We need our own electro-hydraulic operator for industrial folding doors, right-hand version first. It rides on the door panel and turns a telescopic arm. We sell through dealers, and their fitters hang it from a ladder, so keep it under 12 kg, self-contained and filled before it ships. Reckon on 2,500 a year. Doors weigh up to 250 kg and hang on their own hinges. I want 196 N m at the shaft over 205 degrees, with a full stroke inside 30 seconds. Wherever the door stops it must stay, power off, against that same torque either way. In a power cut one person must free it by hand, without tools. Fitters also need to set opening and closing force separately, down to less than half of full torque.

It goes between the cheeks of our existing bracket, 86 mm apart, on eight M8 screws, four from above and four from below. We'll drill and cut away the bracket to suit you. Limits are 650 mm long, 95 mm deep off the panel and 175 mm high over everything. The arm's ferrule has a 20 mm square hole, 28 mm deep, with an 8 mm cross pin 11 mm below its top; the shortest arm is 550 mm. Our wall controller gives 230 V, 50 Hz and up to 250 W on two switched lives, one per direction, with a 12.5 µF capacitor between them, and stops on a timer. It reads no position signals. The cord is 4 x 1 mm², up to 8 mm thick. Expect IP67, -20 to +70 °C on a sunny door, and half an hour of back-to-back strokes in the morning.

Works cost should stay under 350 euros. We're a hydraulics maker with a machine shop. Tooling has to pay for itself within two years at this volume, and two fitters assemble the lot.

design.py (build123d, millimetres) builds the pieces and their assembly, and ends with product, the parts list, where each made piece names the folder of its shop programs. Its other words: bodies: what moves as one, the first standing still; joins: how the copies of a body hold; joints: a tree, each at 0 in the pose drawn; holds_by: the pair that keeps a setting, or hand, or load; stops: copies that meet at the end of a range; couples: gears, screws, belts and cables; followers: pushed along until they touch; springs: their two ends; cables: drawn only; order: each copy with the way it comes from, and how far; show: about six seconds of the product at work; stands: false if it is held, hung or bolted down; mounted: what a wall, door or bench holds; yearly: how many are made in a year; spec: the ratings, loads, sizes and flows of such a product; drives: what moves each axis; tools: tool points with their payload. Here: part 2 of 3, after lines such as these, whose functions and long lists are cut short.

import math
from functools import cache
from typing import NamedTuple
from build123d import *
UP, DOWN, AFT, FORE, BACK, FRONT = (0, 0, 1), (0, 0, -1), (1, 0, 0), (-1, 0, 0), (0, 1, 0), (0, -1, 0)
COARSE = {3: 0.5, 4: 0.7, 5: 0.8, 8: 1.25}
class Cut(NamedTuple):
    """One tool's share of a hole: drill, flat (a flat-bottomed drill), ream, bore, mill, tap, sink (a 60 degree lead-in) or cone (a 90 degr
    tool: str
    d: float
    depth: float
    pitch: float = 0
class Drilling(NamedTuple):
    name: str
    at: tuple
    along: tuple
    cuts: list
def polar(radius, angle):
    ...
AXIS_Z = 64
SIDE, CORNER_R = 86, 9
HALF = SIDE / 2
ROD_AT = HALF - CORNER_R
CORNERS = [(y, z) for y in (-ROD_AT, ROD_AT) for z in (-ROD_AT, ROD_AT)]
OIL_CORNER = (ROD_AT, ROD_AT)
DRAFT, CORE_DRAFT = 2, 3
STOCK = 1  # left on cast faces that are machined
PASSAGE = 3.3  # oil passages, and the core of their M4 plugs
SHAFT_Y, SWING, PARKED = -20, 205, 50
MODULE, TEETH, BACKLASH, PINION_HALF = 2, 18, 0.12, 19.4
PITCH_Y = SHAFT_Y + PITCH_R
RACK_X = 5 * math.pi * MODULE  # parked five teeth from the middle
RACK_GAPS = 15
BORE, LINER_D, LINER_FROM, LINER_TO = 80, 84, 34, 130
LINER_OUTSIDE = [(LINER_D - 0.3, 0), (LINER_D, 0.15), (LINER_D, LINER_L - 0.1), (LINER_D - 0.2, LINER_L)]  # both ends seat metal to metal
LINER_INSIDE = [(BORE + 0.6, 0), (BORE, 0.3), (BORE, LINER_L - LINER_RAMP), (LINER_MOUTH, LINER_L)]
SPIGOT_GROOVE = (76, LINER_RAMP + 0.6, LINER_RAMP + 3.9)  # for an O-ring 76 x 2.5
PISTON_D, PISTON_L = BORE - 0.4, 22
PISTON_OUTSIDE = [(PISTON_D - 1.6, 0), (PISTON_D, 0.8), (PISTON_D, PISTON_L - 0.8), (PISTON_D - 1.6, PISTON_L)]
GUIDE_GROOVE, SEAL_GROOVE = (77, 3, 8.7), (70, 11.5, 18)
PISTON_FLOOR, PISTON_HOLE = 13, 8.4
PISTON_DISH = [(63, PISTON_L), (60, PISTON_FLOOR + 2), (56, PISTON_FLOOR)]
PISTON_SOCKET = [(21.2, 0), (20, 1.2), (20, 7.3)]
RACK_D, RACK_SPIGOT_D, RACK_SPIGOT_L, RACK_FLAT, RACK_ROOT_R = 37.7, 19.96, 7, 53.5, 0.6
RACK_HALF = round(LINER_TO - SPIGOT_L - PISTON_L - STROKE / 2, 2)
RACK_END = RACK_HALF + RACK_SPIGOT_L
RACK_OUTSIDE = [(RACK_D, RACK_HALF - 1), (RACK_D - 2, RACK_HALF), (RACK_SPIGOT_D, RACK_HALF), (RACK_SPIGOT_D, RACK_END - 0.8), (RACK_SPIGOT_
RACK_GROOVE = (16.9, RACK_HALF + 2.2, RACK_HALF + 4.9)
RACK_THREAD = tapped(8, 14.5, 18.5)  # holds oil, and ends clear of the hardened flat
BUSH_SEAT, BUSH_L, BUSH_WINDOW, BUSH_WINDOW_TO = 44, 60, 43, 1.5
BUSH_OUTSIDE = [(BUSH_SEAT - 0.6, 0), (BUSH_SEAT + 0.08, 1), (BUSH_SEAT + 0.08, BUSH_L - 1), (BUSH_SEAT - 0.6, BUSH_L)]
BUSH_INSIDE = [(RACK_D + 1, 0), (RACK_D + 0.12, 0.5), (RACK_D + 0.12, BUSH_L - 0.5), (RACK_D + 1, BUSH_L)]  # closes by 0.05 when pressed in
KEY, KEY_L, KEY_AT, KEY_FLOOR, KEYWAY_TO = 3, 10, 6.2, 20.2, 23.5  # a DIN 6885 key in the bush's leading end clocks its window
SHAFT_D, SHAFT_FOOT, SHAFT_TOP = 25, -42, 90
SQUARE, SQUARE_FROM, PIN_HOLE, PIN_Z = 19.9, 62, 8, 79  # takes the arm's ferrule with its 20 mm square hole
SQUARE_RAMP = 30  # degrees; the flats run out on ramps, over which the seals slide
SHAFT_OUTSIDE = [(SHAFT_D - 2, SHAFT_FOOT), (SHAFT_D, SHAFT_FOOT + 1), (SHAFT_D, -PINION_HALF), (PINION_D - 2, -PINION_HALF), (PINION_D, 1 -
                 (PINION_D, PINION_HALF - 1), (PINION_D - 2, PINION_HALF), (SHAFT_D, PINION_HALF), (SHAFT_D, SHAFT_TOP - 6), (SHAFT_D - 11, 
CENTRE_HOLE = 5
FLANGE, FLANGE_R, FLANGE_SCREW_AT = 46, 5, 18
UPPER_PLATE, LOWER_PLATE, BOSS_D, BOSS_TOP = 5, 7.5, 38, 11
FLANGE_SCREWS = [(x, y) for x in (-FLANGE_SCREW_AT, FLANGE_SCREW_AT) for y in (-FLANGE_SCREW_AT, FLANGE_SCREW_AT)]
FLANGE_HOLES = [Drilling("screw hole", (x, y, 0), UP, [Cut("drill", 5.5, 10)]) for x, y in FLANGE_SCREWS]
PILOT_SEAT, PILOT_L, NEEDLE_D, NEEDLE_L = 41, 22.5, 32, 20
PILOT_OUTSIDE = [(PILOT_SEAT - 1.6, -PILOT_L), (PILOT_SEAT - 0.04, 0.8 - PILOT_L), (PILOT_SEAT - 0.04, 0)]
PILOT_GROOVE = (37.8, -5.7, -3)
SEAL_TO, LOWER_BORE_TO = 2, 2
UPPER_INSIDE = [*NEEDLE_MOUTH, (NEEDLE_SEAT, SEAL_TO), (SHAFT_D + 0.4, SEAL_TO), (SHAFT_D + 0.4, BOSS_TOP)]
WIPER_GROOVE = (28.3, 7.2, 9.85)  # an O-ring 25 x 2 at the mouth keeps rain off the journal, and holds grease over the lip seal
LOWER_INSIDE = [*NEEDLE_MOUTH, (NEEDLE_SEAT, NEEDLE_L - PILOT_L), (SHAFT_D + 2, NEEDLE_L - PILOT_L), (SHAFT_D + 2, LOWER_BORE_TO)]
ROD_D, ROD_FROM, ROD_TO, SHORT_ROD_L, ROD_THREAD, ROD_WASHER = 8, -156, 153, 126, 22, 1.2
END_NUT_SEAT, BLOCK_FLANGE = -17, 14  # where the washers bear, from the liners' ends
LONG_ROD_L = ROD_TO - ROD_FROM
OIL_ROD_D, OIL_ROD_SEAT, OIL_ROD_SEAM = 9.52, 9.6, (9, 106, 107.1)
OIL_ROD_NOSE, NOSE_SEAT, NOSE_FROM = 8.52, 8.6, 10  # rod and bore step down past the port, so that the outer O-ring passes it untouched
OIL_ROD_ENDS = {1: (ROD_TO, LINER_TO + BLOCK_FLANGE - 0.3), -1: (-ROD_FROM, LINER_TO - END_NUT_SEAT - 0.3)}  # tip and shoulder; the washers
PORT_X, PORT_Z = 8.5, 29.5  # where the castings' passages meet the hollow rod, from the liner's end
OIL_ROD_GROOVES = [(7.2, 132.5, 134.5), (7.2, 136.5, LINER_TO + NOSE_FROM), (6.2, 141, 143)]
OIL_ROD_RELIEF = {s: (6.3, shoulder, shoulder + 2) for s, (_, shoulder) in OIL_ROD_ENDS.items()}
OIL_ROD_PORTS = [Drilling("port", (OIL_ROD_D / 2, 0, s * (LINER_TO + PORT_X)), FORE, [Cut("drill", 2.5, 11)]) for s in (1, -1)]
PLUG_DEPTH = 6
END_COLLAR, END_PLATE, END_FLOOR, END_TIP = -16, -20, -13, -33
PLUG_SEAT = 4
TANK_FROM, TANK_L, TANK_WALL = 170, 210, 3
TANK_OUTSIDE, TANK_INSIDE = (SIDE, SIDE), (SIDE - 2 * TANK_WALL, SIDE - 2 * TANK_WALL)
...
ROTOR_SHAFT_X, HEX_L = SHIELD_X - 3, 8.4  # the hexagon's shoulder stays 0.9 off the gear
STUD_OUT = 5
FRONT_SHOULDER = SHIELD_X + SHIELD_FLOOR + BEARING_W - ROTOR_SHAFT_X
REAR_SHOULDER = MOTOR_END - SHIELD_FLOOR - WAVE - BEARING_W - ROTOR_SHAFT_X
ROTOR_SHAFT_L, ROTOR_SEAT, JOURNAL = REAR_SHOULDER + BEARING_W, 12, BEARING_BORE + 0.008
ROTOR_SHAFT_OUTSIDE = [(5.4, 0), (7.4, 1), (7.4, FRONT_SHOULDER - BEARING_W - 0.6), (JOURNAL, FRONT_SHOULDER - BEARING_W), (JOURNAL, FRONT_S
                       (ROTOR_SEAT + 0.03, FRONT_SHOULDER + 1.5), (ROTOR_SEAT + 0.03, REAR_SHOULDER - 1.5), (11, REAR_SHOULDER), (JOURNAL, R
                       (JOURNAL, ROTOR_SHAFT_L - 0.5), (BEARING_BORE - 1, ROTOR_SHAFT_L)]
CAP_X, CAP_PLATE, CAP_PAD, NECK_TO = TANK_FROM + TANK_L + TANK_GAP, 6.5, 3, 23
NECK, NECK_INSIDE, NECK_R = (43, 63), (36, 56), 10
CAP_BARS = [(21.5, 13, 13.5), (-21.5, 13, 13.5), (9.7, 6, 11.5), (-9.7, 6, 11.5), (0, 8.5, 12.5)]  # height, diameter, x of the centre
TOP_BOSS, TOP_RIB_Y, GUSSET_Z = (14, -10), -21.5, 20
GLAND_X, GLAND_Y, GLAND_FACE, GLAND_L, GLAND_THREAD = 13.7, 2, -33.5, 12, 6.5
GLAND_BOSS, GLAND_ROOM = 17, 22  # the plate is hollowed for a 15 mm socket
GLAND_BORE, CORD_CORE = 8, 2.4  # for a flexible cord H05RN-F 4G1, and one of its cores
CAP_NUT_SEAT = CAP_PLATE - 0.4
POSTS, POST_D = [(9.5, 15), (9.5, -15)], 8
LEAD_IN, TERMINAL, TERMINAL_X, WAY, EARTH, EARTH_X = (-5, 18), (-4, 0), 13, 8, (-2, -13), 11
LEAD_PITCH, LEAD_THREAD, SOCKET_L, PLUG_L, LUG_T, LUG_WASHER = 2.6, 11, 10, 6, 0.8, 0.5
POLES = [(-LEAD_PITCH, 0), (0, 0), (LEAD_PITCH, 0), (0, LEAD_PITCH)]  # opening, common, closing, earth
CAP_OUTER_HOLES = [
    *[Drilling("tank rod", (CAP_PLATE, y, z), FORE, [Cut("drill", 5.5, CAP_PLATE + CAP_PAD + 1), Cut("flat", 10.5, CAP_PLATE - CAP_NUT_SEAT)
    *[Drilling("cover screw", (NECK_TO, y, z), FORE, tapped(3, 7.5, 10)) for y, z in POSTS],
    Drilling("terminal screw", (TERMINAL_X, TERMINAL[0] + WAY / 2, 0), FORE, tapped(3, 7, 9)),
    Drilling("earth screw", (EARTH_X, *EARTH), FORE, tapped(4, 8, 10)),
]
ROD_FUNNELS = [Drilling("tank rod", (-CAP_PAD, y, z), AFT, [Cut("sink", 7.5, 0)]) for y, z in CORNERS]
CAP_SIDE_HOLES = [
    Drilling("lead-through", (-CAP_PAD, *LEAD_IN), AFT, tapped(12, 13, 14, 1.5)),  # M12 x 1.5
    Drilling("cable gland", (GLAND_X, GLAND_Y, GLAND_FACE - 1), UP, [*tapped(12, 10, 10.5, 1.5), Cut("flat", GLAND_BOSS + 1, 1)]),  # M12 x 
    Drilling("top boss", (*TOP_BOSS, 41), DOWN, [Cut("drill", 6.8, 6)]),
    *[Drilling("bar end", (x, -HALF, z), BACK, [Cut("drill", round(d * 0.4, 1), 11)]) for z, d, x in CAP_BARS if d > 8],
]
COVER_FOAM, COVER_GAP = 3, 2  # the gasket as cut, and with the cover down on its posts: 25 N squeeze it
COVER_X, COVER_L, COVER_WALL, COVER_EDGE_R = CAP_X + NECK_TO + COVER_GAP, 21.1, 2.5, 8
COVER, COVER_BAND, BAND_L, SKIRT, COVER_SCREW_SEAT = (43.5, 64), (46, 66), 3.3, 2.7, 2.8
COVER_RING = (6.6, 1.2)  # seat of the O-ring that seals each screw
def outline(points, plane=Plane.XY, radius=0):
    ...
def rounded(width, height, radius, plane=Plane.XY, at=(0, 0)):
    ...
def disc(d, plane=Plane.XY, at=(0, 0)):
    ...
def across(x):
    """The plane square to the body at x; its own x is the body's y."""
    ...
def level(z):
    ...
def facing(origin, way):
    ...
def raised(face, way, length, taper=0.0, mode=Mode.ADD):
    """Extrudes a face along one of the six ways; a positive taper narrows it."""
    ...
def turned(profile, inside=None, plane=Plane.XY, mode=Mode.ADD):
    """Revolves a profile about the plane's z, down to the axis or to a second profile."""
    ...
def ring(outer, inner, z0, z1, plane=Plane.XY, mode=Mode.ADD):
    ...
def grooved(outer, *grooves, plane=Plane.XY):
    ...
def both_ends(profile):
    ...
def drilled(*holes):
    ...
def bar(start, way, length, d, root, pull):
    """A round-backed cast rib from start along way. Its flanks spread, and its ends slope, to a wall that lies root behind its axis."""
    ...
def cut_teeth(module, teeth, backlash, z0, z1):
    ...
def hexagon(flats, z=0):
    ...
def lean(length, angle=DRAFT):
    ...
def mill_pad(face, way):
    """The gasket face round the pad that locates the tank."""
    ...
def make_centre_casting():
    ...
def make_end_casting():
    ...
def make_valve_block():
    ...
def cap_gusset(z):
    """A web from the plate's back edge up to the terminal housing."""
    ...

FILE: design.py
@cache
def cap_blank():
    plate, neck = across(CAP_PLATE), NECK_TO + STOCK - CAP_PLATE
    with BuildPart() as part:
        raised(rounded(SIDE, SIDE, CORNER_R, across(-STOCK)), AFT, CAP_PLATE + STOCK, DRAFT)
        raised(rounded(PAD + 2.4, PAD + 2.4, PAD_R + 1, across(-STOCK)), FORE, CAP_PAD, CORE_DRAFT)
        raised(rounded(72, 54, 6, across(-CAP_PAD - STOCK)), AFT, CAP_PAD + STOCK + 2, 10, Mode.SUBTRACT)
        raised(disc(23, across(2), LEAD_IN), FORE, 2 + CAP_PAD + STOCK, 10)
        raised(disc(12, across(2), EARTH), FORE, 2 + CAP_PAD + STOCK, 10)
        raised(rounded(NECK[0] + 2 * lean(neck), NECK[1] + 2 * lean(neck), NECK_R, plate), AFT, neck, DRAFT)
        for z, d, x in CAP_BARS:
            add(bar((x, 0.3 - HALF, z), BACK, 23, d, x - CAP_PLATE, AFT))
        raised(disc(5, plate, (-NECK[0] / 2, CAP_BARS[2][0])), AFT, NECK_TO - CAP_PLATE - 1, CORE_DRAFT)
        add([cap_gusset(z) for z in (-GUSSET_Z, 0, GUSSET_Z)])
        add(bar((10.5, TOP_RIB_Y, 23), UP, 18, 5, 10.5 - CAP_PLATE, AFT))
        add(bar((TOP_BOSS[0], TOP_BOSS[1], 28), UP, 13, 13, TOP_BOSS[0] - CAP_PLATE, AFT))
        add(bar((CAP_PLATE + 1.5, -4, 37), BACK, 29, 4, 1.5, AFT))
        add(bar((GLAND_X, GLAND_Y, GLAND_FACE - STOCK), DOWN, 12, GLAND_ROOM, 1, FORE), mode=Mode.SUBTRACT)
        add(bar((GLAND_X, GLAND_Y, GLAND_FACE - STOCK), UP, 5.5, GLAND_BOSS, GLAND_X - CAP_PLATE, AFT))
        raised(rounded(*NECK_INSIDE, NECK_R - 3.5, across(NECK_TO + STOCK)), FORE, neck, CORE_DRAFT, Mode.SUBTRACT)
        for y, z in POSTS:
            raised(disc(POST_D + 2 * lean(neck, 2), plate, (y, z)), AFT, neck, 2)
            raised(rounded(9, 4.5, 1, plate, (y + 6, z)), AFT, neck - 4, CORE_DRAFT)
        raised(rounded(3 * WAY, 9, 2, plate, TERMINAL), AFT, TERMINAL_X - CAP_PLATE, CORE_DRAFT)
        raised(disc(10, plate, EARTH), AFT, EARTH_X - CAP_PLATE, CORE_DRAFT)
    return part.part


def make_tank_cap():
    with BuildPart() as part:
        add(cap_blank())
        raised(rounded(SIDE, SIDE, 1, across(-CAP_PAD)), FORE, 2, mode=Mode.SUBTRACT)
        mill_pad(0, FORE)
        raised(rounded(SIDE, SIDE, 1, across(NECK_TO)), AFT, 2, mode=Mode.SUBTRACT)
        drilled(*CAP_OUTER_HOLES, *ROD_FUNNELS, *CAP_SIDE_HOLES)
    return part.part


@cache
def shield_blank():
    """Both motor shields come from this casting."""
    rim = SHIELD_RIM + STOCK
    with BuildPart() as part:
        turned([(SHIELD_D - 2.6, -STOCK), (SHIELD_D - 1, 0.4), (SHIELD_D, rim)])
        turned([(68, SHIELD_FLOOR), (70.6, SHIELD_FLOOR + 1.4), (72, SHIELD_SEAT + STOCK), (STATOR_D - 1.4, SHIELD_SEAT + STOCK), (STATOR_D - 1, rim)], mode=Mode.SUBTRACT)
        turned([(HUB_D + 2, SHIELD_FLOOR), (HUB_D, SHIELD_FLOOR + 1), (HUB_D - 0.8, HUB_TOP)])
        turned([(BEARING_D - 1.8, SHIELD_FLOOR + STOCK), (BEARING_D - 1, HUB_TOP)], mode=Mode.SUBTRACT)
        for at in STUDS:
            raised(disc(10, level(SHIELD_FLOOR), at), UP, SHIELD_SEAT + STOCK - SHIELD_FLOOR, DRAFT)
    return part.part


def shield(holes):
    with BuildPart() as part:
        add(shield_blank())
        ring(SIDE, 0, -2, 0, mode=Mode.SUBTRACT)
        ring(SIDE, 0, SHIELD_RIM, SHIELD_RIM + 2, mode=Mode.SUBTRACT)
        turned(SHIELD_INSIDE, mode=Mode.SUBTRACT)
        turned([*HUB_INSIDE, (SHAFT_WAY, SHIELD_FLOOR - 0.6), (SHAFT_WAY, 0)], mode=Mode.SUBTRACT)
        drilled(*holes)
    return part.part


def make_front_shield():
    return shield(FRONT_SHIELD_HOLES)


def make_rear_shield():
    return shield(REAR_SHIELD_HOLES)


# ======== Flanges: z = 0 on the centre casting

@cache
def flange_blank(plate, boss_top):
    with BuildPart() as part:
        raised(rounded(FLANGE, FLANGE, FLANGE_R, level(-1)), UP, plate + 1, 3)
        raised(disc(BOSS_D, level(plate)), UP, boss_top - plate, 7)
        fillet(part.edges().filter_by(GeomType.CIRCLE).filter_by(lambda edge: edge.radius > FLANGE_R + 1), 1.3)
        turned([(PILOT_SEAT + 4, -1), (PILOT_SEAT + 1.6, -PILOT_L - 1)], [(0, -1), (0, -4), (22, -4), (25, -7), (29, -PILOT_L - 1)])
    return part.part


def flange(plate, boss_top, inside, *seal_grooves):
    with BuildPart() as part:
        add(flange_blank(plate, boss_top))
        turned([(0, -PILOT_L - 2), (0, -PILOT_L), *PILOT_OUTSIDE, (SIDE, 0)], [(SIDE, -PILOT_L - 2)], mode=Mode.SUBTRACT)
        grooved(PILOT_SEAT, PILOT_GROOVE)
        turned(inside, mode=Mode.SUBTRACT)
        for d, z0, z1 in seal_grooves:
            ring(d, 0, z0, z1, mode=Mode.SUBTRACT)
        drilled(*FLANGE_HOLES)
    return part.part


def make_upper_flange():
    return flange(UPPER_PLATE, BOSS_TOP, UPPER_INSIDE, WIPER_GROOVE)


def make_lower_flange():
    return flange(LOWER_PLATE, BOSS_TOP, LOWER_INSIDE)


# ======== Jack

def make_output_shaft():
    with BuildPart() as part:
        turned(SHAFT_OUTSIDE)
        cut_teeth(MODULE, TEETH, BACKLASH, -PINION_HALF, PINION_HALF)
        foot = SQUARE_FROM - (SHAFT_D - SQUARE) / math.tan(math.radians(SQUARE_RAMP)) / 2
        flat = [(SQUARE / 2, SHAFT_TOP), (SQUARE / 2, SQUARE_FROM), (SHAFT_D / 2, foot), (SHAFT_D, foot), (SHAFT_D, SHAFT_TOP)]
        for angle in range(0, 360, 90):
            extrude(outline(flat, Plane.XZ.rotated((0, 0, angle))), SHAFT_D, both=True, mode=Mode.SUBTRACT)
        drilled(Drilling("ferrule pin", (SQUARE / 2, 0, PIN_Z), FORE, [Cut("drill", PIN_HOLE, SQUARE + 1)]))
        for z, inward in ((SHAFT_TOP, -1), (SHAFT_FOOT, 1)):
            turned([(CENTRE_HOLE, z), (0, z + inward * CENTRE_HOLE / 2)], mode=Mode.SUBTRACT)
    return part.part


def make_rack():
    """A round rack; its teeth face -x."""
    tips, roots, slope = PITCH_Y - MODULE, PITCH_Y + 1.25 * MODULE, math.tan(math.radians(20))
    width = lambda x: math.pi * MODULE / 4 - (x - PITCH_Y) * slope
    with BuildPart() as part:
        turned(both_ends(RACK_OUTSIDE))
        grooved(RACK_SPIGOT_D, RACK_GROOVE, (RACK_GROOVE[0], -RACK_GROOVE[2], -RACK_GROOVE[1]))
        with Locations((tips, 0, 0)):
            Box(RACK_D, RACK_D + 2, 2 * RACK_FLAT, align=(Align.MAX, Align.CENTER, Align.CENTER), mode=Mode.SUBTRACT)
        with BuildSketch(Plane.XZ) as gaps:
            with GridLocations(0, math.pi * MODULE, 1, RACK_GAPS):
                Polygon((tips, -width(tips)), (roots, -width(roots)), (roots, width(roots)), (tips, width(tips)), align=None)
            fillet(gaps.vertices().group_by(Axis.X)[-1], RACK_ROOT_R)
        extrude(amount=RACK_D, both=True, mode=Mode.SUBTRACT)
        drilled(*[Drilling("piston screw", (0, 0, s * RACK_END), (0, 0, -s), RACK_THREAD) for s in (1, -1)])
    return part.part


def make_rack_bush():
    """Backs the rack against the pinion's thrust."""
    with BuildPart() as part:
        turned(BUSH_OUTSIDE, BUSH_INSIDE)
        with Locations((BUSH_WINDOW_TO, 0, BUSH_L / 2)):
            Box(BUSH_SEAT, BUSH_SEAT + 2, BUSH_WINDOW, align=(Align.MAX, Align.CENTER, Align.CENTER), mode=Mode.SUBTRACT)
        with BuildSketch(across(KEY_FLOOR)), Locations((0, KEY_AT)):
            SlotOverall(KEY_L, KEY, rotation=90)
        extrude(amount=KEY, mode=Mode.SUBTRACT)
    return part.part


def make_piston():
    with BuildPart() as part:
        turned(PISTON_OUTSIDE, [(PISTON_HOLE, 0), (PISTON_HOLE, PISTON_L)])
        grooved(PISTON_D, GUIDE_GROOVE, SEAL_GROOVE)
        turned(PISTON_DISH, mode=Mode.SUBTRACT)
        turned(PISTON_SOCKET, mode=Mode.SUBTRACT)
    return part.part


def make_liner():
    with BuildPart() as part:
        turned(LINER_OUTSIDE, LINER_INSIDE)
    return part.part


def rod(d, length):
    with BuildPart() as part:
        turned([(d - 1, 0), (d, 0.5), (d, length - 0.5), (d - 1, length)])
    return part.part


def make_short_tie_rod():
    return rod(ROD_D, SHORT_ROD_L)


def make_long_tie_rod():
    return rod(ROD_D, LONG_ROD_L)


def oil_rod_end(s):
    (tip, shoulder), step = OIL_ROD_ENDS[s], OIL_ROD_GROOVES[1][1]
    return [(d, s * z) for d, z in [(OIL_ROD_D, step - 0.3), (OIL_ROD_D - 0.6, step), (OIL_ROD_NOSE, step), (OIL_ROD_NOSE, shoulder), (ROD_D, shoulder), (ROD_D, tip - 0.7), (ROD_D - 1.4, tip)]]


def make_oil_rod():
    with BuildPart() as part:
        turned(oil_rod_end(-1)[::-1] + oil_rod_end(1), [(PASSAGE, ROD_FROM), (PASSAGE, ROD_TO)])
        grooved(OIL_ROD_D, *[(d, s * z0, s * z1) for s in (1, -1) for d, z0, z1 in (*OIL_ROD_GROOVES, OIL_ROD_RELIEF[s])])
        grooved(OIL_ROD_D, OIL_ROD_SEAM)
        drilled(*OIL_ROD_PORTS, *[Drilling("plug", (0, 0, z), way, [Cut("tap", 4, PLUG_DEPTH, COARSE[4])]) for z, way in ((ROD_FROM, UP), (ROD_TO, DOWN))])
    return part.part


# ======== Valves

def make_shuttle():
    with BuildPart() as part:
        turned(both_ends(SHUTTLE_OUTSIDE))
    return part.part


def make_lock_seat():
    with BuildPart() as part:
        turned(SEAT_OUTSIDE, [(CHECK_HOLE, SEAT_FROM), (CHECK_HOLE, SEAT_TO)])
        grooved(SEAT_D, SEAT_GROOVE)
    return part.part


def make_lock_cap():
    with BuildPart() as part:
        turned(CAP_OUTSIDE)
        grooved(16, CAP_RELIEF)
        drilled(CAP_BORE, *CAP_HOLES)
    return part.part


def make_relief_seat():
    with BuildPart() as part:
        turned(INSERT_OUTSIDE, [(PASSAGE, -INSERT_L), (PASSAGE, 0)])
    return part.part


def make_pressure_screw():
    with BuildPart() as part:
        turned(RELIEF_OUTSIDE)
        grooved(RELIEF_D, *RELIEF_GROOVES, STOP_GROOVE)
        drilled(RELIEF_POCKET)
        Box(SLOT, RELIEF_D + 1, 2 * SLOT_DEPTH, mode=Mode.SUBTRACT)
    return part.part


def coil(d, wire, length):
    with BuildPart() as part:
        ring(d, d - 2 * wire, 0, length)
    return part.part


def make_check_spring():
    return coil(CHECK_SPRING_D, CHECK_WIRE, CHECK_SPRING_L)


def make_suction_spring():
    return coil(CHECK_SPRING_D, SUCTION_WIRE, CHECK_SPRING_L)


def make_relief_spring():
    return coil(RELIEF_SPRING_D, RELIEF_WIRE, RELIEF_SPRING_L)


def make_release_spindle():
    with BuildPart() as part:
        turned(SPINDLE_OUTSIDE)
        grooved(RELEASE_BORE, *SPINDLE_GROOVES)
        with Locations((-LEVER_FLAT, 0, LEVER_Z)):
            Box(2, LEVER_SEAT, 6.4, align=(Align.MAX, Align.CENTER, Align.CENTER), mode=Mode.SUBTRACT)  # flat for the lever's screw
    return part.part


def make_release_bonnet():
    with BuildPart() as part:
        raised(hexagon(BONNET_HEX, BONNET_FOOT), UP, BONNET_HEAD)
        turned(BONNET_OUTSIDE)
        grooved(12, BONNET_RELIEF)
        turned(BONNET_INSIDE, mode=Mode.SUBTRACT)
    return part.part


def make_release_lever():
    with BuildPart() as part:
        turned(LEVER_OUTSIDE)
        grooved(LEVER_HUB_D, LEVER_NECK)
        drilled(*LEVER_HOLES)
    return part.part


# ======== Pump and motor

def make_pump_body():
    with BuildPart() as part:
        raised(outline(PUMP_OUTLINE, radius=PUMP_CORNER_R), UP, PUMP_T)
        with BuildSketch(level(PUMP_T)):
            with Locations((0, 0), (GEAR_APART, 0)):
                Circle(GEAR_BORE / 2)
            for s in (1, -1):
                (x0, y0), (x1, y1) = PUMP_SLOT
                SlotCenterPoint(((x0 + x1) / 2, s * (y0 + y1) / 2), (x1, s * y1), PUMP_SLOT_W)
        extrude(amount=-GEAR_POCKET, mode=Mode.SUBTRACT)
        for s in (1, -1):
            raised(rounded(TRAP_W, TRAP_L, TRAP_R, level(PUMP_T - GEAR_POCKET), (GEAR_APART / 2, s * (TRAP_FROM + TRAP_L / 2))), DOWN, TRAP_DEPTH, mode=Mode.SUBTRACT)
        drilled(*PUMP_HOLES, *PUMP_SEAL_SEATS, *SUCTION_HOLES)
    return part.part


def make_drive_gear():
    with BuildPart() as part:
        turned(DRIVE_GEAR_OUTSIDE)
        cut_teeth(GEAR_MODULE, GEAR_TEETH, GEAR_BACKLASH, 0, GEAR_W)
        raised(hexagon(DRIVE_HEX + HEX_PLAY, -JOURNAL_IN), UP, JOURNAL_IN + GEAR_W + JOURNAL_OUT, mode=Mode.SUBTRACT)
    return part.part

def make_idler_gear():
    with BuildPart() as part:
        ring(GEAR_D, IDLER_PIN + 0.04, 0, GEAR_W)
        cut_teeth(GEAR_MODULE, GEAR_TEETH, GEAR_BACKLASH, 0, GEAR_W)
    return part.part


def make_inlet_seat():
    with BuildPart() as part:
        raised(hexagon(INLET_HEX), UP, INLET_HEAD)
        turned(INLET_OUTSIDE)
        grooved(8, INLET_RELIEF)
        turned([*INLET_INSIDE, (CHECK_HOLE, -INLET_L)], mode=Mode.SUBTRACT)
    return part.part


def make_rotor_shaft():
    with BuildPart() as part:
        turned(ROTOR_SHAFT_OUTSIDE)
        extrude(disc(ROTOR_SEAT) - hexagon(DRIVE_HEX), HEX_L, dir=UP, mode=Mode.SUBTRACT)
    return part.part


# ======== Tank and cover

def frame(outer, inner, radius, thickness):
    with BuildPart() as part:
        with BuildSketch():
            RectangleRounded(*outer, radius)
            RectangleRounded(*inner, radius - (outer[0] - inner[0]) / 2, mode=Mode.SUBTRACT)
        extrude(amount=thickness)
    return part.part


def screw_port():
    """The open rib on the tank's front wall."""
    with BuildSketch() as sketch, Locations(BOND):
        Circle(BOND_RIB / 2)
        Rectangle(BOND[0] + HALF - TANK_WALL / 2, BOND_RIB, align=(Align.MAX, Align.CENTER))
        Circle(PASSAGE / 2, mode=Mode.SUBTRACT)
        Rectangle(BOND_RIB, BOND_SLIT, align=(Align.MIN, Align.CENTER), mode=Mode.SUBTRACT)
    return sketch.sketch.face()


def make_tank():
    with BuildPart() as part:
        add(frame(TANK_OUTSIDE, TANK_INSIDE, CORNER_R, TANK_L))
        raised(Pos(0, 0, BOND_FROM) * screw_port(), UP, BOND_TO - BOND_FROM)
        drilled(BOND_HOLE)
    return part.part


def make_tank_gasket():
    return frame(TANK_OUTSIDE, TANK_INSIDE, CORNER_R, GASKET)


def make_cover_gasket():
    return frame(NECK, NECK_INSIDE, NECK_R, COVER_FOAM)


def make_tank_rod():
    return rod(TANK_ROD_D, TANK_ROD_L)


def make_terminal_cover():
    """z = 0 where it bears on its gasket."""
    with BuildPart() as hollow:
        raised(rounded(COVER[0] - 2 * COVER_WALL, COVER[1] - 2 * COVER_WALL, NECK_R + 0.5 - COVER_WALL), UP, COVER_L - COVER_WALL, DRAFT)
        fillet(hollow.edges().group_by(Axis.Z)[-1], COVER_EDGE_R - COVER_WALL)
        for at in POSTS:
            raised(disc(11.6, level(COVER_L), at), DOWN, COVER_L + COVER_GAP, DRAFT, Mode.SUBTRACT)
    with BuildPart() as part:
        raised(rounded(*COVER, NECK_R + 0.5), UP, COVER_L, DRAFT)
        fillet(part.edges().group_by(Axis.Z)[-1], COVER_EDGE_R)
        raised(rounded(*COVER_BAND, NECK_R + 1.5, level(-SKIRT)), UP, SKIRT + BAND_L, DRAFT)
        raised(rounded(NECK[0] + 0.5, NECK[1] + 0.5, NECK_R + 0.2, level(-SKIRT)), UP, SKIRT, CORE_DRAFT, Mode.SUBTRACT)
        add(hollow.part, mode=Mode.SUBTRACT)
        for at in POSTS:
            raised(disc(POST_D + 1.4, level(0), at), DOWN, COVER_GAP, DRAFT)
            ring_top = COVER_RING[1] - COVER_GAP
            turned([(COVER_RING[0] + 0.1, -COVER_GAP - 0.2), (COVER_RING[0], ring_top), (3.6, ring_top), (3.4, COVER_SCREW_SEAT), (6.2, COVER_SCREW_SEAT), (7, COVER_L)], plane=facing((*at, 0), UP), mode=Mode.SUBTRACT)
    return part.part


# ======== Bought parts

def chamfered_shank(d, length):
    turned([(d - 0.24 * d, -length), (d, 0.12 * d - length), (d, 0)])


def hex_prism(flats, height):
    raised(hexagon(flats), UP, height)
    bevel = 0.11 * flats
    turned([(flats, 0), (1.2 * flats, bevel / 1.5), (1.2 * flats, height - bevel / 1.5), (flats, height)], mode=Mode.INTERSECT)


def hex_bolt(d, length, flats, head):
    with BuildPart() as part:
        hex_prism(flats, head)
        chamfered_shank(d, length)
    return part.part


def socket_screw(d, length, head_d, head, key):
    """A cap screw or a screw plug; with no head, a set screw."""
    with BuildPart() as part:
        chamfered_shank(d, length)
        if head:
            turned([(head_d, 0), (head_d, 0.9 * head), (head_d - 0.2 * head, head)])
        raised(hexagon(key, head), DOWN, 0.4 * d, mode=Mode.SUBTRACT)
    return part.part


def threaded_rod(d, length):
    with BuildPart() as part:
        chamfered_shank(d, length)
    return part.part


def pan_screw(d, length, head_d, head):
    with BuildPart() as part:
        ring(head_d, 0, 0, head)
        fillet(part.edges().group_by(Axis.Z)[-1], head / 2)
        chamfered_shank(d, length)
        with Locations((0, 0, head)):
            Box(d, d / 5, head, mode=Mode.SUBTRACT)
            Box(d / 5, d, head, mode=Mode.SUBTRACT)
    return part.part


def nut(d, flats, height):
    with BuildPart() as part:
        hex_prism(flats, height)
        ring(d, 0, 0, height, mode=Mode.SUBTRACT)
    return part.part


def dome_nut():
    with BuildPart() as part:
        hex_prism(8, 4)
        ring(7.6, 0, 4, 10)
        fillet(part.edges().group_by(Axis.Z)[-1], 3.6)
        ring(5, 0, 0, 6, mode=Mode.SUBTRACT)
    return part.part


def parallel_key():
    with BuildPart() as part:
        with BuildSketch():
            SlotOverall(KEY_L, KEY)
        extrude(amount=KEY)
    return part.part


def thermal_valve():
    """The body of a screw-in relief valve; its spring stays undrawn."""
    (nose, gap), guide, stop = THERMAL_NOSE, THERMAL_BALL + 0.2, THERMAL_BALL_Z + THERMAL_BALL / 2 + VALVE_LIFT
    with BuildPart() as part:
        turned([(nose, -THERMAL_L), (nose, gap - THERMAL_L), (6.7, gap - THERMAL_L), (6.7, -THERMAL_THREAD), (8, 0.65 - THERMAL_THREAD), (8, -0.3)],
               [(THERMAL_HOLE, -THERMAL_L), (THERMAL_HOLE, THERMAL_SEAT), (guide, THERMAL_SEAT), (guide, stop), (0, stop), (0, -0.3)])
        with BuildSketch(level(THERMAL_SEAT)), PolarLocations(1.8, 3):
            Circle(0.7)
        extrude(amount=-THERMAL_SEAT - 3, mode=Mode.SUBTRACT)
        raised(hexagon(4), DOWN, 3.5, mode=Mode.SUBTRACT)
    return part.part


def sleeve(outer, inner, length):
    with BuildPart() as part:
        ring(outer, inner, 0, length)
    return part.part


def o_ring(bore, cord):
    with BuildPart() as part:
        Torus((bore + cord) / 2, cord / 2)
    return part.part


def ball(d):
    with BuildPart() as part:
        Sphere(d / 2)
    return part.part


def piston_seal():
    """A U-cup whose lips open toward +z, the pressure side."""
    root = SEAL_GROOVE[0]
    with BuildPart() as part:
        turned([(BORE - 0.2, 0), (BORE - 0.2, 2.5), (BORE + 0.7, 5.5), (BORE - 1.5, 6), (BORE - 4.2, 3)], [(root + 0.1, 0), (root + 0.1, 2.5), (root - 0.7, 5.5), (root + 1.5, 6), (root + 4.2, 3)])
    return part.part


def shaft_seal():
    with BuildPart() as part:
        turned([(NEEDLE_D + 0.2, 0), (NEEDLE_D + 0.2, 4)], [(SHAFT_D + 1.5, 0), (SHAFT_D - 0.5, 1), (SHAFT_D + 0.6, 2.5), (SHAFT_D + 0.6, 4)])
    return part.part


def wave_washer():
    """Three waves of 0.3 strip, drawn 0.2 into what they press."""
    with BuildLine() as rims:
        for radius in (8.6, 10.8):
            Spline(*[(*polar(radius, a), (WAVE - 0.1) * (1 + math.cos(math.radians(3 * a))) / 2) for a in range(0, 360, 15)], periodic=True)
    with BuildPart() as part:
        add(Solid.extrude(Face.make_surface_from_curves(*rims.edges()), (0, 0, 0.3)))
    return part.part


def strainer():
    with BuildPart() as part:
        ring(STRAINER_D, 0, 0, STRAINER_T)
        with GridLocations(1.3, 1.3, 4, 4):
            Box(1, 1, 3 * STRAINER_T, mode=Mode.SUBTRACT)
    return part.part


def stator():
    with BuildPart() as part:
        with BuildSketch():
            Circle(STATOR_D / 2)
            Circle(STATOR_BORE / 2, mode=Mode.SUBTRACT)
            with Locations(*STUDS):
                Circle(2.2, mode=Mode.SUBTRACT)
            with PolarLocations(STATOR_BORE / 2, 24):
                Rectangle(1.6, 1.8, mode=Mode.SUBTRACT)
        extrude(amount=STACK)
        for z, s in ((0, -1), (STACK, 1)):
            turned([(54, z), (54.5, z + s * 4), (54.5, z + s * 9), (52, z + s * WINDING_L)], [(46, z), (45, z + s * 4), (45, z + s * 9), (48, z + s * WINDING_L)])
    return part.part


def rotor():
    with BuildPart() as part:
        ring(ROTOR_D, ROTOR_SEAT, 0, STACK)
        for z, s in ((0, -1), (STACK, 1)):
            turned([(42, z), (41, z + s * 6)], [(30, z), (31, z + s * 6)])
    return part.part


def grommet():
    with BuildPart() as part:
        outside = [(WINDOW_D + 2, -1), (WINDOW_D + 2, 0), (WINDOW_D + 0.2, 0), (WINDOW_D + 0.2, SHIELD_FLOOR), (WINDOW_D + 1, SHIELD_FLOOR), (WINDOW_D - 0.6, SHIELD_FLOOR + 1)]
        turned(outside, [(5, -1), (5, SHIELD_FLOOR + 1)])
    return part.part


def lead_through():
    """A socket toward the motor, keyed by a flat, with a catch for the plug's latch; its leads are potted in the threaded end."""
    with BuildPart() as part:
        hex_prism(15, 4)
        ring(13, 10, 4, SOCKET_L)
        raised(rounded(5, 1.4, 0.2, level(4), (0, 4.9)), UP, SOCKET_L - 4)
        raised(outline([(6.3, 8), (7, 8), (7, 8.6), (6.3, SOCKET_L)], Plane.XZ.offset(1.5)), BACK, 3)
        chamfered_shank(12, LEAD_THREAD)
        for x, y in POLES:
            raised(disc(2, level(-LEAD_THREAD), (x, -y)), UP, 6, mode=Mode.SUBTRACT)
    return part.part


def motor_plug():
    top = SOCKET_L + PLUG_L
    with BuildPart() as part:
        turned([(9, 4.2), (9.9, 4.8), (9.9, SOCKET_L), (13, SOCKET_L), (13, top)])
        raised(rounded(10, 2, 0.2, level(4), (0, 5.1)), UP, SOCKET_L - 4, mode=Mode.SUBTRACT)
        latch = [(6, top), (6, top - 2), (7.1, top - 2), (7.1, 7.9), (6.6, 7.9), (6.6, 7.4), (7.3, 6.4), (8, 6.4), (8, top)]
        raised(outline(latch, Plane.XZ.offset(1.5)), BACK, 3)
        for x, y in POLES:
            raised(disc(2, level(top), (x, -y)), DOWN, 6, mode=Mode.SUBTRACT)
    return part.part


def cable_gland():
    with BuildPart() as part:
        hex_prism(15, 3.5)
        turned([(12, -GLAND_THREAD), (12, 5), (15, 5), (15, GLAND_L - 2), (11, GLAND_L)])
        ring(GLAND_BORE, 0, -GLAND_THREAD, GLAND_L, mode=Mode.SUBTRACT)
    return part.part


def terminal_block():
    """Three ways along x, the wires entering along y."""
    with BuildPart() as part:
        raised(rounded(3 * WAY, 16, 1), UP, 10)
        for x in (-WAY, 0, WAY):
            raised(disc(3, Plane.XZ.offset(8), (x, 5)), BACK, 6, mode=Mode.SUBTRACT)
            raised(disc(3, Plane.XZ.offset(-8), (x, 5)), FRONT, 6, mode=Mode.SUBTRACT)
            for y in (-5, 5):
                raised(disc(3.6, level(10), (x, y)), DOWN, 2, mode=Mode.SUBTRACT)
        raised(disc(3.2, at=(WAY / 2, 0)), UP, 10, mode=Mode.SUBTRACT)
    return part.part


def earth_lug():
    with BuildPart() as part:
        ring(8, 4.3, 0, LUG_T)
        raised(rounded(3.6, 6, 0.5, at=(0, -5.5)), UP, LUG_T)
        ring(3.6, 2.3, 5, 9, facing((0, 0, 1.8), FRONT))
    return part.part


# ======== Assembly

def at(x, y, z, way=UP, turn=0):
    """The place of a piece whose z points along way, with heights from the cylinder axis."""
    return facing((x, y, AXIS_Z + z), way).location * Rotation(0, 0, turn)


def spot(x, y, z):
    return [x, y, AXIS_Z + z]


def middle(groove):
    return (groove[1] + groove[2]) / 2


SIDES = ((1, UP), (-1, DOWN))
ENDS = ((1, AFT), (-1, FORE))
LOCK_AT, RELEASE_AT = (LINER_TO + LOCK[0], LOCK[1]), (LINER_TO + RELEASE[0], RELEASE[1])
RELIEF_AT, SUCTION_AT = LINER_TO + RELIEF_X, PUMP_X + SUCTION[1]
GEAR_X, WINDOW = SHIELD_X - (GEAR_POCKET + GEAR_W) / 2, OIL_WINDOWS[0]
BEARING_X = (ROTOR_SHAFT_X + FRONT_SHOULDER - BEARING_W, ROTOR_SHAFT_X + REAR_SHOULDER)
PISTON_AT = [at(RACK_X + s * RACK_HALF, 0, 0, way) for s, way in ENDS]
FLANGE_AT = [at(0, SHAFT_Y, s * HALF, way) for s, way in SIDES]
PLUG_AT = [at(x, PLUG_SEAT - HALF, 0, FRONT) for x in (LINER_TO + PORT_X, END_COLLAR + 1 - LINER_TO)]
BYPASS_PLUG_AT = [at(LINER_TO + BYPASS_X, DROP_Y, HALF - 0.3), at(LINER_TO + BYPASS_X, RISER_Y, 0.3 - HALF, DOWN), at(LINER_TO + BYPASS_X, HALF - 0.3, 0, BACK),
                  at(PUMP_X - 0.3, *BYPASS_FAR, AFT)]
THERMAL_AT = [at(PUMP_X, y, z, AFT) for y, z in THERMAL]
EARTH_AT, BOND_X, LUG_STACK = CAP_X + EARTH_X, TANK_FROM + BOND_TO, LUG_T + LUG_WASHER
LUG_AT = [at(EARTH_AT, *EARTH, AFT), at(EARTH_AT + LUG_T, *EARTH, AFT, -90),  # the site's earth, and the socket's
          at(MOTOR_END, *STUDS[0], AFT, -90), at(MOTOR_END, *STUDS[2], AFT), at(BOND_X, *BOND, AFT)]  # the plug's, and the two ends of the tank's lead
NUT_AT = [at(x, y, z, way, 30) for x, way in ((LINER_TO + BLOCK_FLANGE, AFT), (END_NUT_SEAT - LINER_TO, FORE)) for y, z in CORNERS]

if __name__ == "__main__":
    liner, piston, short_rod, tank_rod, tank_gasket = make_liner(), make_piston(), make_short_tie_rod(), make_tank_rod(), make_tank_gasket()
    lock_seat, lock_cap, relief_seat, pressure_screw, inlet_seat = make_lock_seat(), make_lock_cap(), make_relief_seat(), make_pressure_screw(), make_inlet_seat()
    check_spring, suction_spring, relief_spring = make_check_spring(), make_suction_spring(), make_relief_spring()
    rod_nut, tank_nut, stud_nut = nut(8, 13, 6.8), dome_nut(), nut(4, 7, 3.2)
    passage_plug, washer = socket_screw(4, 4, 0, 0, 2), sleeve(10, 5.3, 1)
    assembly = Compound(children=[
        at(0, 0, 0) * make_centre_casting(),  # Centre casting-1
        at(-BUSH_L / 2, 0, 0, AFT) * make_rack_bush(),  # Rack bush-1
        at(KEY_AT - BUSH_L / 2, KEY_FLOOR, 0, BACK) * parallel_key(),  # Bush key-1
        at(RACK_X, 0, 0, AFT) * make_rack(),  # Rack-1
        *[at(RACK_X + s * middle(RACK_GROOVE), 0, 0, way) * o_ring(17, 2) for s, way in ENDS],  # Rack O-ring
        *[place * piston for place in PISTON_AT],  # Piston
        *[place * Pos(0, 0, SEAL_GROOVE[1] + 0.25) * piston_seal() for place in PISTON_AT],  # Piston seal
        *[place * Pos(0, 0, GUIDE_GROOVE[1] + 0.05) * sleeve(BORE - 0.06, GUIDE_GROOVE[0], 5.6) for place in PISTON_AT],  # Guide band
        *[place * Pos(0, 0, PISTON_FLOOR) * sleeve(16, 8.4, 1.6) for place in PISTON_AT],  # Piston washer
        *[place * Pos(0, 0, PISTON_FLOOR + 1.6) * socket_screw(8, 20, 13, 8, 6) for place in PISTON_AT],  # Piston screw
        at(0, SHAFT_Y, 0, UP, PARKED) * make_output_shaft(),  # Output shaft-1
        FLANGE_AT[0] * make_upper_flange(),  # Upper flange-1
        FLANGE_AT[1] * make_lower_flange(),  # Lower flange-1
        *[place * Pos(0, 0, -PILOT_L - 1) * sleeve(35, SHAFT_D + 0.1, 1) for place in FLANGE_AT],  # Thrust washer
        *[place * Pos(0, 0, -PILOT_L) * sleeve(NEEDLE_D, SHAFT_D + 0.04, NEEDLE_L) for place in FLANGE_AT],  # Needle bearing
        FLANGE_AT[0] * Pos(0, 0, SEAL_TO - 4) * shaft_seal(),  # Shaft seal-1
        FLANGE_AT[0] * Pos(0, 0, middle(WIPER_GROOVE)) * o_ring(SHAFT_D, 2),  # Shaft wiper-1
        *[place * Pos(0, 0, middle(PILOT_GROOVE)) * o_ring(37.5, 2) for place in FLANGE_AT],  # Flange O-ring
        *[place * Pos(x, y, t) * washer for place, t in zip(FLANGE_AT, (UPPER_PLATE, LOWER_PLATE)) for x, y in FLANGE_SCREWS],  # Flange washer
        *[place * Pos(x, y, t + 1) * hex_bolt(5, 16, 8, 3.5) for place, t in zip(FLANGE_AT, (UPPER_PLATE, LOWER_PLATE)) for x, y in FLANGE_SCREWS],  # Flange screw
        *[at(s * LINER_FROM, 0, 0, way) * liner for s, way in ENDS],  # Liner
        *[at(s * (LINER_TO - middle(SPIGOT_GROOVE)), 0, 0, way) * o_ring(76, 2.5) for s, way in ENDS],  # Liner O-ring
        at(-LINER_TO, 0, 0) * make_end_casting(),  # End casting-1
        at(LINER_TO, 0, 0) * make_valve_block(),  # Valve block-1
        *[at(x, -ROD_AT, z, AFT) * short_rod for x in (ROD_TO - SHORT_ROD_L, ROD_FROM) for z in (ROD_AT, -ROD_AT)],  # Short tie rod
        at(ROD_FROM, ROD_AT, -ROD_AT, AFT) * make_long_tie_rod(),  # Long tie rod-1
        at(0, *OIL_CORNER, AFT, 90) * make_oil_rod(),  # Oil rod-1
        *[at(s * middle(OIL_ROD_GROOVES[0]), *OIL_CORNER, way) * o_ring(7, 1.5) for s, way in ENDS],  # Oil rod O-ring
        *[at(s * middle(OIL_ROD_GROOVES[2]), *OIL_CORNER, way) * o_ring(6, 1.5) for s, way in ENDS],  # Rod nose O-ring
        *[place * sleeve(14, 8.1, ROD_WASHER) for place in NUT_AT],  # Tie rod washer
        *[place * Pos(0, 0, ROD_WASHER) * rod_nut for place in NUT_AT],  # Tie rod nut
        at(ROD_TO, *OIL_CORNER, AFT) * passage_plug,  # Passage plug-1
        at(ROD_FROM, *OIL_CORNER, FORE) * passage_plug,  # Passage plug-2
        at(-LINER_TO - PORT_X, HALF, PORT_Z, BACK) * passage_plug,  # Passage plug-3
        at(LINER_TO + PORT_X, HALF, PORT_Z, BACK) * passage_plug,  # Passage plug-4
        *[place * socket_screw(5, 5, 0, 0, 2.5) for place in BYPASS_PLUG_AT],  # Bypass plug
        *[place * thermal_valve() for place in THERMAL_AT],  # Thermal valve
        *[place * Pos(0, 0, THERMAL_BALL_Z) * ball(THERMAL_BALL) for place in THERMAL_AT],  # Thermal valve ball
        *[place * Pos(0, 0, THERMAL_NOSE[1] / 2 - THERMAL_L) * o_ring(THERMAL_NOSE[0], 1) for place in THERMAL_AT],  # Thermal valve O-ring
        *[place * sleeve(13.5, 10.1, 1) for place in PLUG_AT],  # Port washer
        *[place * Pos(0, 0, 1) * socket_screw(10, 8, 14, 3, 5) for place in PLUG_AT],  # Port plug
        at(LINER_TO + FILLER[0], FILLER[1], HALF - 1.5) * sleeve(11.5, 8.1, 1),  # Filler washer-1
        at(LINER_TO + FILLER[0], FILLER[1], HALF - 0.5) * socket_screw(8, 8, 12, 3, 4),  # Filler plug-1
        at(*LOCK_AT, 0) * make_shuttle(),  # Shuttle-1
        *[at(*LOCK_AT, 0, way) * lock_seat for s, way in SIDES],  # Lock seat
        *[at(*LOCK_AT, s * middle(SEAT_GROOVE), way) * o_ring(9.5, 1.5) for s, way in SIDES],  # Seat O-ring
        *[at(*LOCK_AT, s * LOCK_BALL_Z, way) * ball(CHECK_BALL) for s, way in SIDES],  # Check ball
        *[at(*LOCK_AT, s * (LOCK_SPRING_TO - CHECK_SPRING_L), way) * check_spring for s, way in SIDES],  # Check spring
        *[at(*LOCK_AT, s * (CAP_SEAT - 0.6), way) * o_ring(16, 1.5) for s, way in SIDES],  # Cap O-ring
        *[at(*LOCK_AT, 0, way, 20) * lock_cap for s, way in SIDES],  # Lock cap
        *[at(RELIEF_AT, RELIEF_SEAT_Y, s * VALVE_Z, FRONT) * relief_seat for s, _ in SIDES],  # Relief seat
        *[at(RELIEF_AT, RELIEF_BALL_Y, s * VALVE_Z, FRONT) * ball(RELIEF_BALL) for s, _ in SIDES],  # Relief ball
        *[at(RELIEF_AT, RELIEF_SPRING_Y, s * VALVE_Z, FRONT) * relief_spring for s, _ in SIDES],  # Relief spring
        *[at(RELIEF_AT, RELIEF_FACE_Y - middle(RELIEF_GROOVES[0]), s * VALVE_Z, FRONT) * o_ring(10.5, 1.5) for s, _ in SIDES],  # Screw O-ring
        at(RELIEF_AT, RELIEF_FACE_Y, VALVE_Z, FRONT) * pressure_screw,  # Closing force screw-1
        at(RELIEF_AT, RELIEF_FACE_Y, -VALVE_Z, FRONT) * pressure_screw,  # Opening force screw-1
        *[at(PUMP_X - STOP_SEAT, STOP_Y, s * VALVE_Z, AFT) * socket_screw(STOP_SCREW, 6, 5.5, 3, 2.5) for s, _ in SIDES],  # Stop screw
        at(*RELEASE_AT, 0) * make_release_spindle(),  # Release spindle-1
        at(*RELEASE_AT, middle(SPINDLE_GROOVES[1])) * o_ring(6.5, 1.5),  # Spindle O-ring-1
        at(*RELEASE_AT, BONNET_FACE) * sleeve(15.5, 12.1, BONNET_SEAT - BONNET_FACE),  # Bonnet washer-1
        at(*RELEASE_AT, 0) * make_release_bonnet(),  # Release bonnet-1
        at(*RELEASE_AT, LEVER_Z, AFT) * make_release_lever(),  # Release lever-1
        at(RELEASE_AT[0] - LEVER_FLAT - 5, RELEASE[1], LEVER_Z, FORE) * socket_screw(4, 5, 0, 0, 2),  # Lever screw-1
        at(PUMP_X, 0, 0, AFT) * make_pump_body(),  # Pump body-1
        *[at(PUMP_X + 0.6, LOCK[1], s * VALVE_Z, AFT) * o_ring(5, 1.5) for s, _ in SIDES],  # Pump O-ring
        *[at(PUMP_X - 5.5, y, z, AFT) * rod(4, 28) for y, z in PUMP_DOWELS],  # Pump dowel
        at(SHIELD_X - 13.5, GEAR_APART, 0, AFT) * rod(IDLER_PIN, 16),  # Idler pin-1
        at(GEAR_X, 0, 0, AFT) * make_drive_gear(),  # Drive gear-1
        at(GEAR_X, GEAR_APART, 0, AFT) * make_idler_gear(),  # Idler gear-1
        *[at(SUCTION_AT, SUCTION_FLOOR, s * SUCTION[0], FRONT) * suction_spring for s, _ in SIDES],  # Suction spring
        *[at(SUCTION_AT, SUCTION_BALL, s * SUCTION[0], FRONT) * ball(CHECK_BALL) for s, _ in SIDES],  # Check ball
        *[at(SUCTION_AT, PUMP_FRONT, s * SUCTION[0], FRONT) * inlet_seat for s, _ in SIDES],  # Inlet seat
        *[at(SUCTION_AT, PUMP_FRONT - INLET_INSIDE[1][1], s * SUCTION[0], FRONT) * strainer() for s, _ in SIDES],  # Strainer
        at(SHIELD_X, 0, 0, AFT) * make_front_shield(),  # Front shield-1
        *[at(SHIELD_X + SHIELD_FLOOR, y, z, AFT) * socket_screw(5, 35, 8.5, 5, 4) for y, z in PUMP_SCREWS],  # Pump screw
        at(ROTOR_SHAFT_X, 0, 0, AFT) * make_rotor_shaft(),  # Rotor shaft-1
        at(STATOR_X, 0, 0, AFT) * rotor(),  # Motor rotor-1
        *[at(x, 0, 0, AFT) * sleeve(12.5, BEARING_BORE, BEARING_W) for x in BEARING_X],  # Bearing inner ring
        *[at(x, 0, 0, AFT) * sleeve(BEARING_D, 12.6, BEARING_W) for x in BEARING_X],  # Bearing outer ring
        at(BEARING_X[1] + BEARING_W, 0, 0, AFT) * wave_washer(),  # Wave washer-1
        at(STATOR_X, 0, 0, AFT) * stator(),  # Motor stator-1
        at(MOTOR_END, 0, 0, FORE) * make_rear_shield(),  # Rear shield-1
        at(MOTOR_END, *WINDOW, FORE) * grommet(),  # Lead grommet-1
        *[at(MOTOR_END + STUD_OUT, y, z, AFT) * threaded_rod(4, 140) for y, z in STUDS],  # Motor stud
        *[at(MOTOR_END + (0 if k % 2 else LUG_STACK), y, z, AFT) * stud_nut for k, (y, z) in enumerate(STUDS)],  # Stud nut
        *[at(x - (GASKET - TANK_GAP) / 2, 0, 0, AFT) * tank_gasket for x in (TANK_FROM - TANK_GAP, TANK_FROM + TANK_L)],  # Tank gasket
        at(TANK_FROM, 0, 0, AFT) * make_tank(),  # Tank-1
        at(CAP_X, 0, 0) * make_tank_cap(),  # Tank cap-1
        *[at(TANK_ROD_FROM, y, z, AFT) * tank_rod for y, z in CORNERS],  # Tank rod
        *[at(LINER_TO + TANK_FLANGE, y, z, FORE) * nut(TANK_ROD_D, 8, 4.7) for y, z in CORNERS],  # Tank rod nut
        *[at(CAP_X + CAP_NUT_SEAT, y, z, AFT) * sleeve(9, 5.2, 1) for y, z in CORNERS],  # Sealing washer
        *[at(CAP_X + CAP_NUT_SEAT + 1, y, z, AFT) * tank_nut for y, z in CORNERS],  # Dome nut
        at(CAP_X - CAP_PAD, *LEAD_IN, FORE) * lead_through(),  # Lead-through-1
        at(CAP_X - CAP_PAD, *LEAD_IN, FORE) * motor_plug(),  # Motor plug-1
        at(CAP_X + GLAND_X, GLAND_Y, GLAND_FACE, DOWN, 30) * cable_gland(),  # Cable gland-1
        at(CAP_X + TERMINAL_X, *TERMINAL, AFT) * terminal_block(),  # Terminal block-1
        at(CAP_X + TERMINAL_X + 10, TERMINAL[0] + WAY / 2, 0, AFT) * pan_screw(3, 16, 5.6, 2.4),  # Terminal screw-1
        *[place * earth_lug() for place in LUG_AT],  # Earth lug
        *[place * Pos(0, 0, LUG_T) * sleeve(8, 4.3, LUG_WASHER) for place in LUG_AT[1:]],  # Earth washer
        *[place * Pos(0, 0, LUG_STACK) * pan_screw(4, 8, 8, 3.1) for place in (LUG_AT[1], LUG_AT[4])],  # Earth screw
        at(CAP_X + NECK_TO - (COVER_FOAM - COVER_GAP) / 2, 0, 0, AFT) * make_cover_gasket(),  # Cover gasket-1
        *[at(CAP_X + NECK_TO + COVER_RING[1] / 2, y, z, AFT) * o_ring(3, 1.5) for y, z in POSTS],  # Cover O-ring
        at(COVER_X, 0, 0, AFT) * make_terminal_cover(),  # Terminal cover-1
        *[at(COVER_X + COVER_SCREW_SEAT, y, z, AFT) * pan_screw(3, 10, 5.6, 2.4) for y, z in POSTS],  # Cover screw
    ])


# ======== Product

def copies(name, count, first=1):
    return [f"{name}-{k}" for k in range(first, first + count)]


def put(names, way=None, travel=None, **how):
    step = {"put": [names] if isinstance(names, str) else names, **how}
    return {**step, "from": list(way), "travel": travel} if way else step


def group(name, *steps):
    return {"group": name, "steps": list(steps)}


def tapped_in(*holes):
    point = lambda hole, depth: [p + a * depth for p, a in zip(hole.at, hole.along)]
    return [{"male": False, "d": cut.d, "pitch": cut.pitch, "from": point(hole, max([0, *[c.depth for c in hole.cuts if c.d > cut.d]])), "to": point(hole, cut.depth)}
            for hole in holes for cut in hole.cuts if cut.tool == "tap"]


def male(d, z0, z1, pitch=None):
    return {"male": True, "d": d, "pitch": pitch or COARSE[d], "from": [0, 0, z0], "to": [0, 0, z1]}


def made(name, material, finish, **more):
    return {name: {"folder": name.lower().replace(" ", "_"), "material": material, "finish": finish, **more}}


def bought(name, what, finish=None, material=None, **more):
    return {name: {"bought": what, **({"finish": finish} if finish else {}), **({"material": material} if material else {}), **more}}


CAST, CAST_LOOK = "aluminium A356", "#a9aaa3 aluminium"
BOLT_STEEL, TURNING_STEEL, GEAR_STEEL, NITRILE = "alloy steel 42CrMo4", "free-cutting steel 11SMnPb30", "case-hardening steel 16MnCr5", "rubber NBR"
FIBRE = "card"  # oil-proof compressed fibre jointing, at 10 MPa under the tank's ends
SPONGE = "foam"  # closed-cell EPDM sponge, self-adhesive
THERMAL_VALVE = "screw-in thermal relief valve M8 x 1, ball type with its own spring, preset to 40 bar"
MOTOR = "frameless 4-pole capacitor-run motor 75 x 100, 230 V 250 W 1.2 A, 1350 rpm, oil-immersed, with 120 C thermal cut-out"
PRESSURE_SCREW = {"folder": "pressure_screw", "material": "aluminium 6061-T6", "threads": [male(10, RELIEF_GROOVES[1][1], -RELIEF_SCREW_L, 1)]}
PIECES = {
    **made("Centre casting", CAST, CAST_LOOK), **made("End casting", CAST, CAST_LOOK), **made("Tank cap", CAST, CAST_LOOK),
    **made("Valve block", CAST, CAST_LOOK, threads=tapped_in(*LOCK_HOLES, *RELIEF_HOLES, RELEASE_HOLE, *TANK_SIDE_HOLES)),
    **made("Front shield", CAST, CAST_LOOK, threads=tapped_in(*FRONT_SHIELD_HOLES)), **made("Rear shield", CAST, CAST_LOOK),
    **made("Upper flange", "brass CW617N", "brass"), **made("Lower flange", "aluminium 6061-T6", CAST_LOOK),
    **made("Output shaft", GEAR_STEEL, "#54463f steel"), **made("Rack", GEAR_STEEL, "steel"),
    **made("Rack bush", "phosphor bronze", "bronze"), **made("Piston", "aluminium 6061-T6", "aluminium"),
    **made("Liner", "structural steel S355", "#b4c0c8 zinc steel"),
    **made("Short tie rod", BOLT_STEEL, "zinc steel", threads=[male(8, 0, ROD_THREAD), male(8, SHORT_ROD_L, SHORT_ROD_L - ROD_THREAD)]),
    **made("Long tie rod", BOLT_STEEL, "zinc steel", threads=[male(8, 0, ROD_THREAD), male(8, LONG_ROD_L, LONG_ROD_L - ROD_THREAD)]),
    **made("Oil rod", BOLT_STEEL, "zinc steel", threads=[male(8, s * tip, s * OIL_ROD_RELIEF[s][2]) for s, (tip, _) in OIL_ROD_ENDS.items()]),
    **made("Shuttle", TURNING_STEEL, "steel"), **made("Lock seat", "brass C360", "brass"), **made("Relief seat", "brass C360", "brass"),
    **made("Lock cap", "aluminium 6061-T6", "aluminium", threads=[male(16, CAP_THREAD_FROM, CAP_RELIEF[1], 1)]),
    "Closing force screw": {**PRESSURE_SCREW, "finish": "#5a9428 anodised aluminium"},
    "Opening force screw": {**PRESSURE_SCREW, "finish": "#e0502c anodised aluminium"},
    **made("Check spring", "spring steel", "steel"), **made("Suction spring", "spring steel", "steel"), **made("Relief spring", "spring steel", "steel"),
    **made("Release spindle", TURNING_STEEL, "zinc steel", threads=[male(8, *SPINDLE_THREAD, RELEASE_PITCH)]), **made("Release lever", TURNING_STEEL, "zinc steel"),
    **made("Release bonnet", "brass C360", "brass", threads=[male(12, BONNET_THREAD_FROM, BONNET_RELIEF[2], 1)]),

    **made("Pump body", "aluminium 6061-T6", "aluminium", threads=tapped_in(*SUCTION_HOLES)),
    **made("Drive gear", GEAR_STEEL, "steel"), **made("Idler gear", GEAR_STEEL, "steel"),
    **made("Inlet seat", "brass C360", "brass", threads=[male(8, INLET_RELIEF[1], -INLET_THREAD, 1)]), **made("Rotor shaft", "steel C45", "steel"),
    **made("Tank", "aluminium 6063-T6", "#c4c4c4 anodised aluminium"), **made("Tank gasket", FIBRE, "white card"),
    **made("Tank rod", BOLT_STEEL, "zinc steel", threads=[male(5, 0, TANK_ROD_THREAD), male(5, TANK_ROD_L, TANK_ROD_L - TANK_ROD_THREAD)]),
    **made("Cover gasket", SPONGE, "black foam"), **made("Terminal cover", "PC-ABS V0", "black plastic"),
    **{name: {"bought": f"ORING {size}", "material": NITRILE} for name, size in (
        ("Rack O-ring", "17x2"), ("Flange O-ring", "37.5x2"), ("Liner O-ring", "76x2.5"), ("Oil rod O-ring", "7x1.5"), ("Seat O-ring", "9.5x1.5"),
        ("Cap O-ring", "16x1.5"), ("Screw O-ring", "10.5x1.5"), ("Spindle O-ring", "6.5x1.5"), ("Pump O-ring", "5x1.5"), ("Cover O-ring", "3x1.5"),
        ("Rod nose O-ring", "6x1.5"), ("Shaft wiper", "25x2"), ("Thermal valve O-ring", "4.5x1"))},
    **{name: {"bought": what} for name, what in (
        ("Piston washer", "ISO7089 M8"), ("Piston screw", "ISO4762 M8x20"), ("Flange washer", "ISO7089 M5"), ("Flange screw", "ISO4017 M5x16"),
        ("Tie rod nut", "ISO4032 M8"), ("Check ball", "BALL 6"), ("Relief ball", "BALL 5"), ("Stop screw", "ISO4762 M3x6"),
        ("Tank rod nut", "ISO4032 M5"), ("Dome nut", "DIN1587 M5"), ("Lever screw", "ISO4026 M4x5"), ("Pump dowel", "ISO2338 4x28"),
        ("Pump screw", "ISO4762 M5x35"), ("Bearing inner ring", "BEARING 608"), ("Bearing outer ring", "BEARING 608"), ("Motor stud", "ROD M4x140"),
        ("Stud nut", "ISO4032 M4"), ("Terminal screw", "ISO7045 M3x16"), ("Earth screw", "ISO7045 M4x8"), ("Cover screw", "ISO7045 M3x10"))},
    **bought("Idler pin", "hardened and ground dowel pin ISO 8734 6 x 16", "steel", "bearing steel 100Cr6", grams=3.5),
    **bought("Tie rod washer", "hardened support washer DIN 988 S 8 x 14 x 1.2", "zinc steel", "spring steel", grams=1),
    **bought("Earth washer", "serrated lock washer DIN 6798 A4.3", "zinc steel", "spring steel", grams=0.2),
    **bought("Bonnet washer", "copper sealing ring DIN 7603 A12 x 15.5", "copper", "copper", grams=1),
    **bought("Lead grommet", "grommet for a 7 hole in a 6 wall, NBR", "black rubber", NITRILE, grams=0.3),
    **bought("Piston seal", "U-cup piston seal 80 x 70 x 6, NBR", "black rubber", NITRILE, grams=6),
    **bought("Guide band", "piston guide band 5.6 x 1.5 for an 80 bore, acetal", "white plastic", "acetal (POM)", grams=3, flexible=True),
    **bought("Thrust washer", "hardened shim washer DIN 988 25 x 35 x 1", "steel", "spring steel", grams=4),
    **bought("Needle bearing", "drawn-cup needle bearing HK2520", "steel", "bearing steel 100Cr6", grams=33),
    **bought("Shaft seal", "lip seal 25 x 32 x 4, NBR", "black rubber", NITRILE, grams=2),
    **{name: {"bought": f"sealing set screw M{d} x {d} with pre-applied thread sealant", "finish": "zinc steel", "material": BOLT_STEEL, "grams": grams, "threads": [male(d, 0, -d)]}
       for name, d, grams in (("Passage plug", 4, 0.3), ("Bypass plug", 5, 0.6))},
    **bought("Bush key", "parallel key DIN 6885 A 3 x 3 x 10", "steel", "steel C45", grams=0.7),
    **bought("Thermal valve", THERMAL_VALVE, "stainless steel", "stainless steel 303", grams=3, threads=[male(8, -0.3, -THERMAL_THREAD, 1)]),
    **bought("Thermal valve ball", THERMAL_VALVE, "steel", "stainless steel 420", grams=0.1),
    **bought("Sealing washer", "aluminium sealing ring DIN 7603 A5 x 9", "aluminium", "aluminium 1050-H14", grams=0.1),
    **bought("Port washer", "copper sealing ring DIN 7603 A10 x 13.5", "copper", "copper", grams=0.5),
    **bought("Port plug", "screw plug DIN 908 M10 x 1", "zinc steel", "mild steel S235", grams=8, threads=[male(10, 0, -8, 1)]),
    **bought("Filler washer", "copper sealing ring DIN 7603 A8 x 11.5", "copper", "copper", grams=0.4),
